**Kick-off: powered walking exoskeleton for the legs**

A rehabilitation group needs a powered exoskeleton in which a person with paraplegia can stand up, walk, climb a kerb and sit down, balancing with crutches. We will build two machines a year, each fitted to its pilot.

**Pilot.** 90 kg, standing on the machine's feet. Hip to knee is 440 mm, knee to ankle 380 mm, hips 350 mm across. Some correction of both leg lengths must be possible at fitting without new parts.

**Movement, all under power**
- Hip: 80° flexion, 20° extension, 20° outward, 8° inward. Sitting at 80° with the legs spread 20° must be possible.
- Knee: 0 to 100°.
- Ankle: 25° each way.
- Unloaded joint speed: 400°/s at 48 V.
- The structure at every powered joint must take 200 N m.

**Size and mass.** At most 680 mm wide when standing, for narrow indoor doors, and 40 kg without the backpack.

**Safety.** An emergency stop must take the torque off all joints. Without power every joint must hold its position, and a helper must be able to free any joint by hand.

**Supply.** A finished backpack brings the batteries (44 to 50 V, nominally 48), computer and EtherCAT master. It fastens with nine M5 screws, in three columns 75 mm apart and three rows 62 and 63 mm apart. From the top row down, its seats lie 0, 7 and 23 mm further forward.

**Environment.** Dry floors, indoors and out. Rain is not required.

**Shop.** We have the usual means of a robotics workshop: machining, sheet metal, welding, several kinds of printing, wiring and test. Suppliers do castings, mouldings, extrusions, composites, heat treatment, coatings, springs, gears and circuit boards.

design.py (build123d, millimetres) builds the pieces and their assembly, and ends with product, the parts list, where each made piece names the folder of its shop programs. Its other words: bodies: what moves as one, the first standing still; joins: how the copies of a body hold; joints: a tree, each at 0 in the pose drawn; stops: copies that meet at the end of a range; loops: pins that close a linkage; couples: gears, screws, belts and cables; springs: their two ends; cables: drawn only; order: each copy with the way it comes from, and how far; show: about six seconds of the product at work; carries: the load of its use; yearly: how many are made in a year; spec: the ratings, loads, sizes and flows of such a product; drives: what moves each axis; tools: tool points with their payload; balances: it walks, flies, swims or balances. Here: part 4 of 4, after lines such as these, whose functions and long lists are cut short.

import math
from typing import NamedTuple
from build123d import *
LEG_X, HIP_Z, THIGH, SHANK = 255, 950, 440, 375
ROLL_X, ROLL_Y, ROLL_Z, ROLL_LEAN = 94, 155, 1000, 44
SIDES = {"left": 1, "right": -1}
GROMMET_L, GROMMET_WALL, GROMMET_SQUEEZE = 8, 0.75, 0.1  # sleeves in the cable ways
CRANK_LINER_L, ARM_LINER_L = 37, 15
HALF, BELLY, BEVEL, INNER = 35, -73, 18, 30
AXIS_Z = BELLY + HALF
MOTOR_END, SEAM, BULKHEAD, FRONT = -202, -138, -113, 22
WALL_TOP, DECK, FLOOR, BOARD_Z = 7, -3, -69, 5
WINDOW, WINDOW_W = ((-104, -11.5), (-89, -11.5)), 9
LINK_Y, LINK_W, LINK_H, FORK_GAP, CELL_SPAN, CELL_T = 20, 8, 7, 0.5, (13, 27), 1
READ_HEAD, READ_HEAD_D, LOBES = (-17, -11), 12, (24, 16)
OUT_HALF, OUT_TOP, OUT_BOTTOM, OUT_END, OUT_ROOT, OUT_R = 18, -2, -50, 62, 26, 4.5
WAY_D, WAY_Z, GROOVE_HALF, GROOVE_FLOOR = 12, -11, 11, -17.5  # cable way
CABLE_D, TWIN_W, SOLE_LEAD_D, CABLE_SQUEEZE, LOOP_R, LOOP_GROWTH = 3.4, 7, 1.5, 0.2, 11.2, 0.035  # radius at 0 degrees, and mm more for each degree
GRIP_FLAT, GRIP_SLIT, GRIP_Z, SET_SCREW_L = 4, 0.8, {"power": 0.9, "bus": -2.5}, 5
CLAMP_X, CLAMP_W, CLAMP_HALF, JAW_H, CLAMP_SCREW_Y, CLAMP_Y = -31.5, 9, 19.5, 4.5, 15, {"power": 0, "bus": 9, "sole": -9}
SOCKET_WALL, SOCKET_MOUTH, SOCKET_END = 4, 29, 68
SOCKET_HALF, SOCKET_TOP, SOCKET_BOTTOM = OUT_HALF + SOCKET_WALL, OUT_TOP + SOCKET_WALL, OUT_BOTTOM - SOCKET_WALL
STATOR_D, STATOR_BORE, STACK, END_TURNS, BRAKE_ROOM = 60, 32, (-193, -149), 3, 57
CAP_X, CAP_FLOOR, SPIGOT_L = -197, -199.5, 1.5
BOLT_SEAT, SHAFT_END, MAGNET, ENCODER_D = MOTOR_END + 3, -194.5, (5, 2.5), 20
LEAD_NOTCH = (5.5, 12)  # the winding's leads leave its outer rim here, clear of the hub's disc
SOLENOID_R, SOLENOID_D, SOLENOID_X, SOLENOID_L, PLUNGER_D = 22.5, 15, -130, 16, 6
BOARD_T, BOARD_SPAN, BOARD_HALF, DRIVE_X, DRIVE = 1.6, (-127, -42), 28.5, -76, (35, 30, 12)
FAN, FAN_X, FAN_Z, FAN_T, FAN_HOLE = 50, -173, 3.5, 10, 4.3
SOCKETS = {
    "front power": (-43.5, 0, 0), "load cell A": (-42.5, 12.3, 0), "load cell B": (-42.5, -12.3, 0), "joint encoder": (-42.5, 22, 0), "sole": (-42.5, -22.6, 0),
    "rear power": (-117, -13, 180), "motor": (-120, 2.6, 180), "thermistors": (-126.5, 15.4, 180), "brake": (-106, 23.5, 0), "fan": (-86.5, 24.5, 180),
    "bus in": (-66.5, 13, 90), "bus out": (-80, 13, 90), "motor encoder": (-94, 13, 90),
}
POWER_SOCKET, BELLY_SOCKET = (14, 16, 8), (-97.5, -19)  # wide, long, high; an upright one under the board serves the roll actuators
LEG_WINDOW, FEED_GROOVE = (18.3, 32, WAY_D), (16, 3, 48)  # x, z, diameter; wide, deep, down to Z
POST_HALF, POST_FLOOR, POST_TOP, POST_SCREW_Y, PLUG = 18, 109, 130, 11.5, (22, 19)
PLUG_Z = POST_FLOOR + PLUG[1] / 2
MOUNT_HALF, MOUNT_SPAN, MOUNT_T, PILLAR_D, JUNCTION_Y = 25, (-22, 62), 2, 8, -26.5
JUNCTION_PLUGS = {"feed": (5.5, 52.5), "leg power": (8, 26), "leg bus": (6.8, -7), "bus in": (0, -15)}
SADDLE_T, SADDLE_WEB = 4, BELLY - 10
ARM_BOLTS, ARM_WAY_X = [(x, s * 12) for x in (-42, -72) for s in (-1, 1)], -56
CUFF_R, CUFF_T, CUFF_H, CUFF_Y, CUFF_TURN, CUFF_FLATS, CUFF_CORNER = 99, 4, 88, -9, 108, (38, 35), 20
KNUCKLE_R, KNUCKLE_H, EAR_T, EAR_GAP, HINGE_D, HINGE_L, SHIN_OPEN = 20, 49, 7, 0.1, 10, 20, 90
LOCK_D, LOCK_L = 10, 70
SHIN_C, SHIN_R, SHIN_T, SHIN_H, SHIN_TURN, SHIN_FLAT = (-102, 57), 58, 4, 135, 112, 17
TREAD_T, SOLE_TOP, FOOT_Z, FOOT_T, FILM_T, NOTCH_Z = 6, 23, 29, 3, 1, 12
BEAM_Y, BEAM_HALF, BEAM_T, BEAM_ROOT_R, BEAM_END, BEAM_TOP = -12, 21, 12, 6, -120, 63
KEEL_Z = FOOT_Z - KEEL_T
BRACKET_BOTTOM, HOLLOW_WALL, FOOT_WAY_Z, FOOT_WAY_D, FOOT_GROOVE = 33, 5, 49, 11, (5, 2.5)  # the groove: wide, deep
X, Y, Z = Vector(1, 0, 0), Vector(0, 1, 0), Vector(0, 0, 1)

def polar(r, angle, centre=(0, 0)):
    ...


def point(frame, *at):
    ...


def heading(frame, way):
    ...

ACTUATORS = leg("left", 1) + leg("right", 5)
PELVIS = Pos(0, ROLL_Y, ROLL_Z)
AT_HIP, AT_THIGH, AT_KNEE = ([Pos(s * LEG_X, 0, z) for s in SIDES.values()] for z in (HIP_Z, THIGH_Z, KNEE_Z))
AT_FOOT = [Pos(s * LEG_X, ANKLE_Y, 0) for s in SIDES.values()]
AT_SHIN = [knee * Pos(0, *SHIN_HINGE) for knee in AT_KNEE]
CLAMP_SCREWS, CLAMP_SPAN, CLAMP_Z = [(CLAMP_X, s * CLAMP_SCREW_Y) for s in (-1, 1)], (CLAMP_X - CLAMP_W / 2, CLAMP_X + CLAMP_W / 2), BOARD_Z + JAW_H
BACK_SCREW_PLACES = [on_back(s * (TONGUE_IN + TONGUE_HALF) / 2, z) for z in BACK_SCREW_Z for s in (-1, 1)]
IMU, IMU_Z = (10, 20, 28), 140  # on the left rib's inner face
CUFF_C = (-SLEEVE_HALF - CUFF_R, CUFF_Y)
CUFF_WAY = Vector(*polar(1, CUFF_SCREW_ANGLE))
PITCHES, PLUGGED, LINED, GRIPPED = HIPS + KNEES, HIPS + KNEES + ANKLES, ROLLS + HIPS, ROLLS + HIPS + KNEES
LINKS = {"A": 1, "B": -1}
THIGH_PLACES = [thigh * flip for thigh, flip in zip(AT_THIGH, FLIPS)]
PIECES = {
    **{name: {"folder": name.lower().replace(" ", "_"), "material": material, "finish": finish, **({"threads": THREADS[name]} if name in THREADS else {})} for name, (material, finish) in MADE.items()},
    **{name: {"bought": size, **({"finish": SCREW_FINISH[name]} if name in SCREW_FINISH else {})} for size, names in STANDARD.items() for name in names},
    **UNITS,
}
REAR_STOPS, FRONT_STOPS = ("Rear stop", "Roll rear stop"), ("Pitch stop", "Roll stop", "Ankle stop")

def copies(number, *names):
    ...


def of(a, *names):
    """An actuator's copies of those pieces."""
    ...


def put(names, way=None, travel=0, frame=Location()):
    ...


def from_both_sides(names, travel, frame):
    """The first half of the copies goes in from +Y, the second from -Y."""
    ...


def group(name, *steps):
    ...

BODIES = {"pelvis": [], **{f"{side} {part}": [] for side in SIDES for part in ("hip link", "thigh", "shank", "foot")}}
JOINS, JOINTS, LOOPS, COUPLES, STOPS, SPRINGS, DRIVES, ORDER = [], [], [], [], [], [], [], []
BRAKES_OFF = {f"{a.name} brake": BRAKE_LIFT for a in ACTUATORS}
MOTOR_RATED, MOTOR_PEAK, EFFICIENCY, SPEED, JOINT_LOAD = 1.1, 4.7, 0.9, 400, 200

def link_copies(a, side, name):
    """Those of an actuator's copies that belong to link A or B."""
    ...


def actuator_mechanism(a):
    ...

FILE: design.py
def actuator_order(a):
    """Builds one actuator aside; its end cap waits."""
    step = lambda way, travel, *names: put(of(a, *names), way, travel, a.place)
    sub = lambda part, way, travel, frame=a.place: put([f"@{a.name} {part}"], way, travel, frame)
    first = lambda *names: put(of(a, *names))
    aside = lambda part, *steps: group(f"{a.name} {part}", *steps)
    bearings = list(zip(of(a, "Pivot bearing inner"), of(a, "Pivot bearing outer")))
    link = lambda side, way, travel, name: put(link_copies(a, side, name), way, travel, a.link(LINKS[side]))
    ORDER.extend([
        aside(
            "crank", first("Crank"), *[put(list(rings), Y * s, 20, a.place) for rings, s in zip(bearings, (1, -1))], *from_both_sides(of(a, "Pivot washer"), 5, a.place),
            step(Y, 5, "Encoder ring"), put(of(a, "Crank grommet", "Cable grip"), X, 40, a.crank), *([put(of(a, "Grip screw"), Z, 8, a.crank)] if a in GRIPPED else [])),
        *[aside(f"link {side}", put(link_copies(a, side, "Link")), link(side, Y, 12, "Link bush"), link(side, Z, 10, "Load cell")) for side in LINKS],
        aside("tail", first("Tail block"), step(-X, 8, "Tail bearing inner", "Tail bearing outer"), step(-X, 60, *FRONT_STOPS), step(-X, 60, "Stop screw")),
        aside(
            "drive train", first("Rail", "Carriage"), step(Z, 10, "Nut block"), step(Z, 45, "Carriage screw"), step(X, 230, "Ball screw", "Ball nut"), sub("tail", X, 60),
            *[sub(f"link {side}", X, 30, a.link(s)) for side, s in LINKS.items()], *from_both_sides(of(a, "Block pin"), 22, a.place),
            sub("crank", Vector(*polar(1, a.angle / 3 + 62)).rotate(Axis.X, 90), 90), *from_both_sides(of(a, "Crank pin"), 22, a.place)),
        aside("rotor", first("Rotor hub"), step(-X, 45, "Rotor")),
        aside("stator", first("Motor housing"), step(-X, 55, "Stator")),
        aside("cap", first("Motor cap"), step(X, 8, "Motor encoder")),
        aside("end cap", first("End cap"), *from_both_sides(of(a, "End cap insert"), 6, a.place)),
        aside("board", first("Carrier board"), step(-Z, 5, "Servo drive")),
        aside("cover", first("Cover"), step(-Z, 40, "Fan"), step(Z, 22, "Fan screw"), step(-Z, 25, "Fan nut")),
        aside(
            "actuator", first("Housing"), step(X, 140, *REAR_STOPS), sub("drive train", X, 230), *from_both_sides(of(a, "Tail dowel"), 20, a.place), step(-Z, 20, "Rail screw"),
            step(Y, 70, "Pivot shaft"), step(-Y, 15, "Pivot cap"), step(-Y, 24, "Pivot screw"),
            step(-X, 85, "Thrust bearing inner", "Thrust bearing outer"), step(-X, 70, "Bearing ring"), step(-X, 30, "Solenoid", "Solenoid plunger"), step(-X, 12, "Brake spring"),
            step(-X, 62, "Brake plate"), step(Y, 5, "Key"), sub("rotor", -X, 66), step(-X, 14, "Rotor nut"), step(-X, 5, "Encoder magnet"),
            sub("stator", -X, 65), sub("cap", -X, 8), step(-X, 75, "Motor bolt"), step(Y, 8, "Encoder read head"), step(Y, 4, "Encoder cover"),
            step(Z, 35, "Drive tray"), *from_both_sides(of(a, "Tray screw"), 15, a.place), step(Z, 30, "Thermal pad"), sub("board", Z, 30), step(Z, 10, "Board screw"),
            *[put([jaw], Z, 20, a.place) for jaw in of(a, "Clamp jaw")], step(Z, 20, "Clamp screw"),
            step(Z, 25, "Release spring"), step(Z, 30, "Brake release"), sub("cover", Z, 45), step(Z, 30, "Cover rear screw", "Cover front screw"), *([step(-Z, 6, "Window plug")] if a in PLUGGED else [])),
    ])


def plug_in(a, names, sense):
    """Joins an output block and its socket; the end cap follows, as it hides their screws."""
    return [
        put(names, X * sense, 45, a.crank), *from_both_sides(of(a, "Socket screw"), 12, a.place),
        {"put": [f"@{a.name} end cap"], "path": [heading(a.place, X) * 18, heading(a.place, -Z) * 95]}, *from_both_sides(of(a, "End cap screw"), 8, a.place),
    ]


def leg_mechanism(number, side):
    roll, hip, knee, ankle = (a for a in ACTUATORS if a.side == side)
    s, hinge = SIDES[side], AT_SHIN[number - 1].position
    leg_copies = lambda *names: copies(number, *names)
    one = lambda name: leg_copies(name)[0]
    arm, shank, plate, midsole = (f"{side.title()} {name}-1" for name in ("hip arm", "shank", "foot plate", "midsole"))
    bracket = "Ankle bracket-1" if s > 0 else "Right ankle bracket-1"
    BODIES[f"{side} hip link"] += [arm, *leg_copies("Hip saddle", "Arm lid", "Lid screw", "Saddle screw", "Arm bolt", "Arm dowel", "Arm grommet")]
    BODIES[f"{side} thigh"] += leg_copies("Thigh sleeve", "Cuff bracket", "Thigh cuff", "Sleeve screw", "Cuff side screw", "Cuff rear screw")
    BODIES[f"{side} shank"] += [shank, *leg_copies("Shank screw", "Shank dowel", "Shin bracket", "Shin screw", "Hinge pin", "Stop pin")]
    BODIES[f"{side} foot"] += [bracket, plate, midsole, *leg_copies("Foot beam", "Beam screw", "Beam dowel", "Pressure pad", "Cushion", "Tread", "Foot screw", "Edge screw", "Bracket grommet")]
    BODIES.update({f"{side} shin cuff": leg_copies("Cuff arm", "Shin cuff", "Shell screw"), f"{side} cuff lock": [one("Lock pin")]})
    JOINS.extend([[one("Arm lid"), arm, "glue"], [one("Tread"), midsole, "glue"], [one("Pressure pad"), midsole, "glue"], [one("Cushion"), midsole, "glue"]])
    linings = [(*of(roll, "Socket grommet"), "Pelvis hub-1"), (*of(hip, "Socket grommet"), arm), (one("Arm grommet"), arm), (one("Bracket grommet"), bracket)]
    JOINS.extend([*pair, "press"] for pair in linings)
    JOINS.extend([dowel, one("Shin bracket"), "press"] for dowel in leg_copies("Hinge pin", "Stop pin"))
    JOINS.extend([dowel, seat, "press"] for name, seat in (("Beam dowel", bracket), ("Shank dowel", shank), ("Arm dowel", arm)) for dowel in leg_copies(name))
    JOINTS.extend([
        {"name": f"{side} cuff lock", "type": "slide", "on": f"{side} shank", "moves": f"{side} cuff lock", "at": hinge, "axis": X * s, "range": [0, LOCK_L + 1], "comes_out": True},
        {"name": f"{side} shin cuff", "type": "hinge", "on": f"{side} shank", "moves": f"{side} shin cuff", "at": hinge, "axis": Z * s, "range": [0, SHIN_OPEN], "after": {f"{side} cuff lock": LOCK_L + 1}},
    ])
    STOPS.append({"joint": f"{side} cuff lock", "at": 0, "between": [one("Lock pin"), one("Shin bracket")]})
    STOPS.extend({"joint": f"{side} shin cuff", "at": angle, "between": [one("Cuff arm"), one("Stop pin")]} for angle in (0, SHIN_OPEN))

    out, built = X * s, lambda a: [f"@{a.name} actuator"]
    sleeve_screws, pins = leg_copies("Sleeve screw"), leg_copies("Hinge pin")
    ORDER.extend([
        group(
            f"{side} hip", put([arm]), put(of(hip, "Socket grommet"), -X, 45, hip.crank), put([one("Arm grommet")], Z, 20, roll.place), put([one("Arm lid")], -Z, 5), put(leg_copies("Lid screw"), -Z, 12),
            put(leg_copies("Arm dowel"), Z, 10, roll.place), put([one("Hip saddle")], Z, 10, roll.place), put(leg_copies("Arm bolt"), Z, 100, roll.place),
            put(built(roll), Z, 100, roll.place), *from_both_sides(leg_copies("Saddle screw"), 12, roll.place)),
        group(
            f"{side} foot", put([plate]), put([one("Foot beam")], -Z, 45), put(leg_copies("Foot screw"), Z, 12),
            put([one("Cushion")], -Z, 15), put([midsole], -Z, 15), put(leg_copies("Edge screw"), -Z, 30), put([one("Pressure pad")], -Z, 5), put([one("Tread")], -Z, 5)),
        group(
            f"{side} ankle and foot", put(built(ankle)), *plug_in(ankle, [bracket], 1), put([one("Bracket grommet")], -out, 12), put(leg_copies("Beam dowel"), -out, 12),
            put([f"@{side} foot"], -out, 30), put(leg_copies("Beam screw"), -out, 20)),
        group(f"{side} blade", put([shank]), put(leg_copies("Shank dowel"), -out, 10)),
        group(
            f"{side} leg", put([one("Thigh sleeve")]), put(built(hip), Y, 90), put(built(knee), Y, 90),
            *from_both_sides(sleeve_screws[:6], 10, hip.place), *from_both_sides(sleeve_screws[6:], 10, knee.place), put([one("Cuff bracket")], Y, 100),
            put([one("Thigh cuff")], Vector(-s, -1, 0).normalized(), 30), put(leg_copies("Cuff side screw"), -out, 15), put(leg_copies("Cuff rear screw"), Vector(-s * CUFF_WAY.X, -CUFF_WAY.Y, 0), 15),
            *plug_in(knee, [f"@{side} blade"], 1), put([one("Shin bracket")], -out, 20), {"put": leg_copies("Shin screw"), "path": [-out * 40, Z * 38]},
            put([f"@{side} ankle and foot"], -out, 20), put(leg_copies("Shank screw"), out, 25)),
        group(f"{side} cuff", put([one("Cuff arm")]), put([one("Shin cuff")], Y, 25), put(leg_copies("Shell screw"), Y, 20)),
    ])
    return [
        put(of(roll, "Socket grommet"), -X, 45, roll.crank), *plug_in(roll, [f"@{side} hip"], -1), *plug_in(hip, [f"@{side} leg"], -1),
        put([one("Stop pin")], Z, 14), put([f"@{side} cuff"], -Y, 50), put(pins[:1], Z, 22), put(pins[1:], -Z, 22), put([one("Lock pin")], out, LOCK_L + 5),
    ]


for actuator in ACTUATORS:
    actuator_mechanism(actuator)
    actuator_order(actuator)
LEG_STEPS = [step for number, side in enumerate(SIDES, 1) for step in leg_mechanism(number, side)]
BOSSES = copies(1, "Top boss", "Middle boss", "Low boss")
JOINS += [["Back pad-1", "Back plate-1", "glue"], ["Band liner-1", "Band shell-1", "glue"]]  # on hook-and-loop tape, as they hide screws
JOINS += [["Supply socket-1", "Back post-1", "glue"], ["Inertial unit-1", "Back post-1", "glue"]]
JOINS += [[piece, "Back plate-1", "glue"] for piece in ["Spine cover-1", *BOSSES]]
JOINS += [[half, "Band liner-1", "glue"] for half in copies(1, "Band rim")]
JOINS += [[sleeve, "Pelvis hub-1", "press"] for sleeve in copies(1, "Hub grommet")]
ORDER += [
    group("back", put(["Back plate-1"]), put(BOSSES, Y, 10)),
    put(["Pelvis hub-1"]), put(copies(1, "Hub grommet"), -Y, 10), put(["Back post-1"], Z, 10), put(copies(1, "Post screw"), Z, 165),
    put(["Inertial unit-1"], Y, 40), put(["Supply socket-1"], Y, 24), *LEG_STEPS,
    put(["Band mount-1"], -Y, 10), put(["Junction board-1"], -Y, 20), put(copies(1, "Junction screw"), -Y, 30),
    put(["@back"], -Y, 10), *[put([name], -way, 14) for name, (_, way) in zip(copies(1, "Back screw"), BACK_SCREW_PLACES)], put(["Spine cover-1"], Y, 45), put(["Back pad-1"], -Y, 10),
    put(["Band shell-1"], Z, 115), put(copies(1, "Band screw"), -Y, 40), put(["Band liner-1"], Z, 115), *[put([half], Z, 115) for half in copies(1, "Band rim")],
]


def cable(d, colour, *runs):
    """Each run is a body, a frame and points in that frame."""
    stations = [(body, point(frame, *p)) for body, frame, *points in runs for p in points]
    places = [at for _, at in stations]
    ways = [(b - a).normalized() for a, b in zip(places, places[1:])]
    ways = [(a + b).normalized() for a, b in zip(ways[:1] + ways, ways + ways[-1:])]
    return {"d": d, "finish": f"{colour} rubber", "through": [[body, at, way] for (body, at), way in zip(stations, ways)]}


def mouth(name, out=0):
    """A point in line with one of the board's sockets."""
    x, y, way = SOCKETS[name]
    return *polar(out, way, (x, y)), BOARD_Z + BOARD_T + (POWER_SOCKET[2] / 2 if "power" in name else 2.5)


def contact(name):
    """Where a lead ends; the heavy ones reach into their sockets."""
    return mouth(name, -PLUG_REACH if "power" in name or name == "motor" else 0)


PLUG_REACH = 8
LANE_Y, LANE_Z = 18, 13.2  # leads lie here, over the low sockets


def from_front(name):
    """From the clamp to a socket."""
    x = SOCKETS[name][0]
    ways = {"front power": [], "sole": [(-38.5, -11.5, 12), (-39, -17, 13), (-37.5, -21.5, 11), mouth(name, 2.5)]}
    bus = [(-41, 11, 12.3), (-49, 16, LANE_Z), (x + 12, LANE_Y, LANE_Z - 1), (x + 4, LANE_Y, 10), mouth(name, 2.5)]
    return *ways.get(name, bus), contact(name)


# Where each cable lies across the crank's slot: on its way into the loop, and on its way out
LOOP_Y = {"power": (-7.3, 3.6), "bus": (-1.9, 9), "sole": (0, -9)}


def joint_runs(a, name):
    """From the output block's end, through the grip and once round the pivot shaft, to the clamp and the board."""
    kind = next((kind for kind in LOOP_Y if kind in name), "bus")
    (y_in, y_out), z, radius = LOOP_Y[kind], WAY_Z + GRIP_Z.get(kind, 0), LOOP_R + LOOP_GROWTH * a.angle
    first, last, steps = a.angle + 50, 360 + 90, 9
    loop = [(polar(radius, first + (last - first) * k / steps), y_in + (y_out - y_in) * k / steps) for k in range(steps + 1)]
    grip = [(OUT_END - depth, 0, z) for depth in (0, 2, CRANK_LINER_L - 2, CRANK_LINER_L)]
    clamp = [(x, CLAMP_Y[kind], CLAMP_Z) for x in CLAMP_SPAN[::-1]]
    return [(a.output, a.crank, *grip, (17, 0.6 * y_in, z / 2 + 1)), (a.carrier, a.place, *[(x, y, z) for (x, z), y in loop], *clamp, *from_front(name))]


def rear_run(a, name):
    """From a socket, past the brake's release and under the fan, to the cover's end."""
    x, s = SOCKETS[name][0], -1 if "power" in name else 1
    way = [mouth(name, 11)] if s < 0 else [mouth(name, 2.5), (x - 4, LANE_Y, 10), (x - 14, LANE_Y, LANE_Z - 0.5), (-112, 15, LANE_Z), (-128, 14.5, LANE_Z)]
    return a.carrier, a.place, contact(name), *way, (-138, s * 13.5, 7), (-146, s * 13, 1.2), (-158, s * 10, 0.3), (MOTOR_END, s * 4.5, 0.3)


def backward(*runs):
    return [(body, frame, *points[::-1]) for body, frame, *points in runs[::-1]]


def actuator_cables(a):
    plugged = lambda name, *points: (a.carrier, a.place, *points, mouth(name, 4), contact(name))
    twin = lambda colours, *way: [cable(1, colour, (a.carrier, a.place * Pos(shift, shift, 0), *plugged(*way)[2:])) for colour, shift in zip(colours, (0.5, -0.5))]
    winding, notch, gauge = STACK[1] + END_TURNS / 2, sum(LEAD_NOTCH) / 2, sum(CELL_SPAN) / 2
    return [
        cable(2.8, "red", plugged("motor", (winding, notch, -11.8), (winding + 0.3, notch, -3), (-141.5, notch, 5), (-134, 4, 9))),
        cable(1.2, "white", plugged("thermistors", (winding, -notch, -11.8), (winding + 0.5, -notch, -4), (-141, -notch, -1), (-134, -3, -1), (-133, 9, 1), (-133, 14.5, 6))),
        cable(1.8, "grey", plugged(
            "motor encoder", (CAP_FLOOR + 1.2, 0, AXIS_Z + ENCODER_D / 2), (CAP_FLOOR + 1.2, 0, -9), (CAP_FLOOR + 1.2, 0, -4), (CAP_X + 0.5, 0, -1.4), (-190, 1, -1.8), (-172, 10, -1.8),
            (-152, 16, -1.8), (-141, 17.5, 3), (-130, 18.5, 12.5), (-115, 21, LANE_Z), (-105, 20.5, LANE_Z), (-98, 19.5, 11))),
        # The fan's lead is long enough to be plugged in with the cover lifted.
        *twin(("red", "black"), "fan", (FAN_X + FAN / 2, -17.5, FAN_Z + 7), (-135, -18, 12), (-122, -22, 13.5), (-104, -25, 13.5), (-96, -18, 14.2), (-96, 10, 14.2), (-96, 22, 12.5)),
        *twin(("yellow", "blue"), "brake", (SOLENOID_X + SOLENOID_L - 1, 2, AXIS_Z + SOLENOID_R), (-110, 3, -15), (-103, 15, -7), (-98.5, 24.5, 0), (-98.5, 24.5, 7)),
        cable(1, "grey", plugged("joint encoder", (READ_HEAD[0] - 4, INNER - 0.4, READ_HEAD[1] - 2), (-28, INNER - 0.8, -11), (-36, 23, -8), (-40.5, 18.5, -2), (-39, 18.5, 4), (-37.5, 21, 7.5))),
        *[
            cable(1.6, "green", (f"{a.name} link {side}", a.link(s), (gauge, 0, LINK_H / 2 + CELL_T), (gauge, 0, 10)),
                  plugged(f"load cell {side}", (-50, s * LINK_Y, -19), (-46, s * LINK_Y, -8), (-41, s * 15, -3), (-37.5, s * 13, 6)))
            for side, s in LINKS.items()
        ],
    ]


def leg_cables(number, side):
    """The bus enters every drive at its 'bus in', whichever way round the actuator stands."""
    roll, hip, knee, ankle = (a for a in ACTUATORS if a.side == side)
    s, board, (x, z, _), window_y, cables = SIDES[side], JUNCTION_Y - BOARD_T, LEG_WINDOW, WINDOW[0][1], []
    (power_x, power_z), (bus_x, bus_z) = JUNCTION_PLUGS["leg power"], JUNCTION_PLUGS["leg bus"]
    # Each leg's power comes from the far socket, in a loop that a hand can plug.
    starts = {
        "red": [(-power_x, board - 4, power_z + PLUG_REACH), (-power_x, board - 4, power_z), (-power_x, board - 5, power_z - 10), (3, board - 7 - 2 * s, 11), (16, board - 8, 15), (20, board - 6, 25)],
        "black": [(bus_x, board - 4.3, bus_z), (bus_x, board - 10, bus_z + 1), (11, board - 12.5, 10), (19, board - 11.5, 26), (20, board - 6, z + 2)],
    }
    downs = {
        "red": [(*BELLY_SOCKET, BOARD_Z - POWER_SOCKET[1] + 1.5 * PLUG_REACH), (*BELLY_SOCKET, -24), (-96.5, -19.5, -40), (-96, -17, -53), (-95.5, window_y, -64), (-93, window_y, BELLY - 1)],
        "black": [
            mouth("bus out"), mouth("bus out", 2.5), (-83, LANE_Y, 10.5), (-91, 20.5, 13), (-96.5, 25.5, 9), (-96.5, 26, 0), (-99, 22, -25), (-101, 18, -46), (-101, 7, -56), (-101, -6, -58.5),
            (-101, window_y, -66), (-99, window_y + 2, BELLY - 2)],
    }
    for colour, k, sockets in (("red", 1, ("front power", "rear power", "rear power", "front power")), ("black", -1, ("bus in", "bus out", "bus in", "bus out"))):
        y, (front_in, rear_out, rear_in, front_out) = -2.6 * k, sockets
        hub = [*starts[colour], (x + 1.5, JUNCTION_Y + 1, z - 2.2 * k), (x + 0.5, -15, z - 2 * k), (x + 3, -4 + y * s, z - 3)]
        belly = [*downs[colour], (-82, y, BELLY - 4), (-67, y, BELLY - 4.5), (ARM_WAY_X - 1, y, SADDLE_WEB - 3), (ARM_WAY_X, y, SADDLE_WEB - 13)]
        arm = [(-42, ROLL_Y - s * y, 13), (-25, ROLL_Y - 1 - s * y, 24), (s * y - 7, ROLL_Y - 12, 39), (s * y, 113, 34), (s * y, 96, 16), (s * y, 78, -WAY_Z)]
        neck = [(0, WAY_Z + 0.8 * y, -SOCKET_END), (2, WAY_Z - 1 + 0.8 * y, -81), (24, WAY_Z - 1 + 0.8 * y, -104), (25, WAY_Z - 2 + y, -124), (12, -34 + y, -146), (-s * 4.5 * k, -49, -163)]
        sided = lambda points: [(s * p[0], *p[1:]) for p in points]
        cables += [
            cable(CABLE_D, colour, ("pelvis", PELVIS, *sided(hub)), *joint_runs(roll, front_in)),
            cable(CABLE_D, colour, (roll.carrier, roll.place, *belly), (roll.carrier, AT_HIP[number - 1], *sided(arm)), *joint_runs(hip, front_in)),
            cable(CABLE_D, colour, rear_run(hip, rear_out), (hip.carrier, hip.place, (-THIGH / 2, 0, y)), *backward(rear_run(knee, rear_in))),
            cable(CABLE_D, colour, *backward(*joint_runs(knee, front_out)), (knee.output, AT_KNEE[number - 1], *sided(neck)), *backward(rear_run(ankle, rear_in))),
        ]
    groove, liner = FOOT_GROOVE[1] / 2 - SOCKET_HALF, FOOT_GROOVE[1] - SOCKET_HALF
    rise = [(-50, TREAD_T + FILM_T), (-48.5, KEEL_Z - 4), (-43, KEEL_Z - 1.5), (groove - 4, KEEL_Z - 1.5), (groove, KEEL_Z + 2), (groove, BRACKET_BOTTOM), (groove, FOOT_WAY_Z - 5), (groove + 4, FOOT_WAY_Z), (liner + GROMMET_L, FOOT_WAY_Z)]
    way = [*[(x, BEAM_Y, z) for x, z in rise], (-7, BEAM_Y - 3, FOOT_WAY_Z + 3), (0, -31, 66)]
    return [*cables, cable(SOLE_LEAD_D, "black", (ankle.output, AT_FOOT[number - 1], *sided(way)), *joint_runs(ankle, "sole"))]


# Rails
#   48 V   from the backpack's two 6-cell packs, contactor and precharge, by four 40 A contacts of the supply socket and two leads to the junction board.
#          A 30 A fuse for each leg; on from board to board in flat twin 4 mm2 with 40 A plugs. The controller keeps each leg under 30 A lasting and 60 A for a second.
#   24 V   two stop loops from the stop box, with their return in the bus cable. Either one, opened, takes the torque off all eight drives (safe torque off)
#          and drops their brakes by a switch of its own, whatever the 48 V does; the stop box watches both and opens the contactor too.
#          On each carrier board 100 ohms tie the loops' return to the ground of those switches.
#   12 V   0.4 A, from each carrier board's converter: the fan and the second converter.
#   5 V    0.8 A: the servo drive's logic, both encoders, thermistors, load cell amplifier; at the ankles the pressure pad.
# In each actuator
#   motor: 6 A lasting and 23 A peak (33 A crest) from the 50 A servo drive, by three wires of 2.5 mm2 to the 30 A MR30 socket; thermistors, motor encoder, joint encoder and
#   both load cells: inputs of the servo drive; brake: 48 V to pull in, then 0.26 A, through a 1 A fuse, a 100 V JST PH socket and three switches in series
#   (the drive's and one for each stop loop); fan: 12 V, by a JST GH socket that the brake's plug doesn't fit; pressure pad: a converter on the drive's SPI port.
#   Each has its own lead and its own keyed socket, on top of the board. The bridges are amplified 250 times: 1.9 mV/V fit, of which load takes 0.3 and zero error 1 at most.
#   The duty of the brake's switch follows the supply's voltage and the motor's temperature, so that a warm coil lifts and holds on empty packs too.
# The bus cable (EtherCAT, two pairs, and three wires for the stop) runs beside the power. The inertial unit is served through the supply socket.
# Leads are drawn through their ways with bare crimped contacts, which then click into the plugs. The supply socket hangs on the junction board's leads and passes its window.
# Packs, their protection, the computer and the stop box travel in and on the backpack
FEED_X, FEED_Z = JUNCTION_PLUGS["feed"]
FEED_WAY = [(-13, POST_FLOOR + 5), (-19.5, POST_FLOOR + 2.5), (-21.3, POST_FLOOR - 5), (-21.3, MOUNT_SPAN[1] + 4)]
CABLES = [
    *[cable(3.4, "red", ("pelvis", PELVIS * Pos(s * FEED_X, 0, 0), *[(0, y, z) for y, z in [(2, PLUG_Z - 3), *FEED_WAY, (-22.5, FEED_Z + 2), (JUNCTION_Y, FEED_Z)]])) for s in (-1, 1)],
    cable(3.6, "black", ("pelvis", PELVIS, *[
        (0, y, z) for y, z in [(2, PLUG_Z + 3), *FEED_WAY, (-24.5, 59.5), (-32, 58), (-39, 48), (-40.5, 20), (-39, -6), (JUNCTION_Y - BOARD_T - 4.3, JUNCTION_PLUGS["bus in"][1])]])),
    cable(2, "grey", ("pelvis", PELVIS, (2, -5, IMU_Z), (1, -5, POST_TOP), (0, -2, PLUG_Z + 7), (0, 2, PLUG_Z + 6))),
    *[c for number, side in enumerate(SIDES, 1) for c in leg_cables(number, side)],
    *[c for actuator in ACTUATORS for c in actuator_cables(actuator)],
]


def pose(left, right, sway, seconds):
    """Hip (flexion is negative), knee and ankle of each leg, and the roll of both."""
    angles = {f"{side} {joint}": angle for side, leg_angles in zip(SIDES, (left, right)) for joint, angle in zip(("hip", "knee", "ankle"), leg_angles)}
    return {"move": {**angles, "left hip roll": sway[0], "right hip roll": sway[1]}, "seconds": seconds}


# The pilot stands on the foot plates; a swinging leg hangs in its thigh cuff and on its plate.
PILOT_KG, PILOT_THIGH_KG, PILOT_SHANK_KG = 90, 9, 5.5
FOOT_PLATES = [f"{side.title()} foot plate-1" for side in SIDES]
TOOLS = [
    *[{"on": plate, "at": point(foot, s * SHIN_C[0], BEAM_Y, FOOT_Z + FOOT_T), "payload_kg": PILOT_SHANK_KG} for plate, foot, s in zip(FOOT_PLATES, AT_FOOT, SIDES.values())],
    *[{"on": f"Thigh cuff-{k}", "at": point(thigh, *polar(CUFF_R - CUFF_T, 90, CUFF_C), 0), "payload_kg": PILOT_THIGH_KG} for k, thigh in enumerate(THIGH_PLACES, 1)],
]
STANCE, SWING_THROUGH, HEEL_STRIKE, PUSH_OFF = (0, 0, 0), (-46, 72, 24), (-24, 2, 0), (11, 14, -7)
product = {
    "name": "Lower-limb walking exoskeleton",
    "yearly": 2,
    "pieces": PIECES, "bodies": BODIES, "joins": JOINS, "joints": JOINTS, "loops": LOOPS, "couples": COUPLES, "stops": STOPS, "springs": SPRINGS, "drives": DRIVES,
    "cables": CABLES, "order": ORDER,
    "balances": True,  # it walks; the pilot keeps the balance with crutches
    "tools": TOOLS, "carries": [{"on": FOOT_PLATES, "newtons": round(9.81 * PILOT_KG)}],
    "show": [
        {"move": BRAKES_OFF, "seconds": 0.2},
        pose(SWING_THROUGH, STANCE, (8, 0), 1), pose(HEEL_STRIKE, PUSH_OFF, (0, 0), 0.8),
        pose(STANCE, SWING_THROUGH, (0, 8), 1), pose(PUSH_OFF, HEEL_STRIKE, (0, 0), 0.8),
        pose((-70, 85, 10), STANCE, (0, 0), 1), pose((-10, 15, 5), STANCE, (20, 0), 0.8), pose(STANCE, STANCE, (0, 0), 0.6),
    ],
    "spec": {"grams": 34000, "volts": 48, "loads": [{"joint": a.name, "newton_metres": JOINT_LOAD} for a in ACTUATORS[:4]]},
}
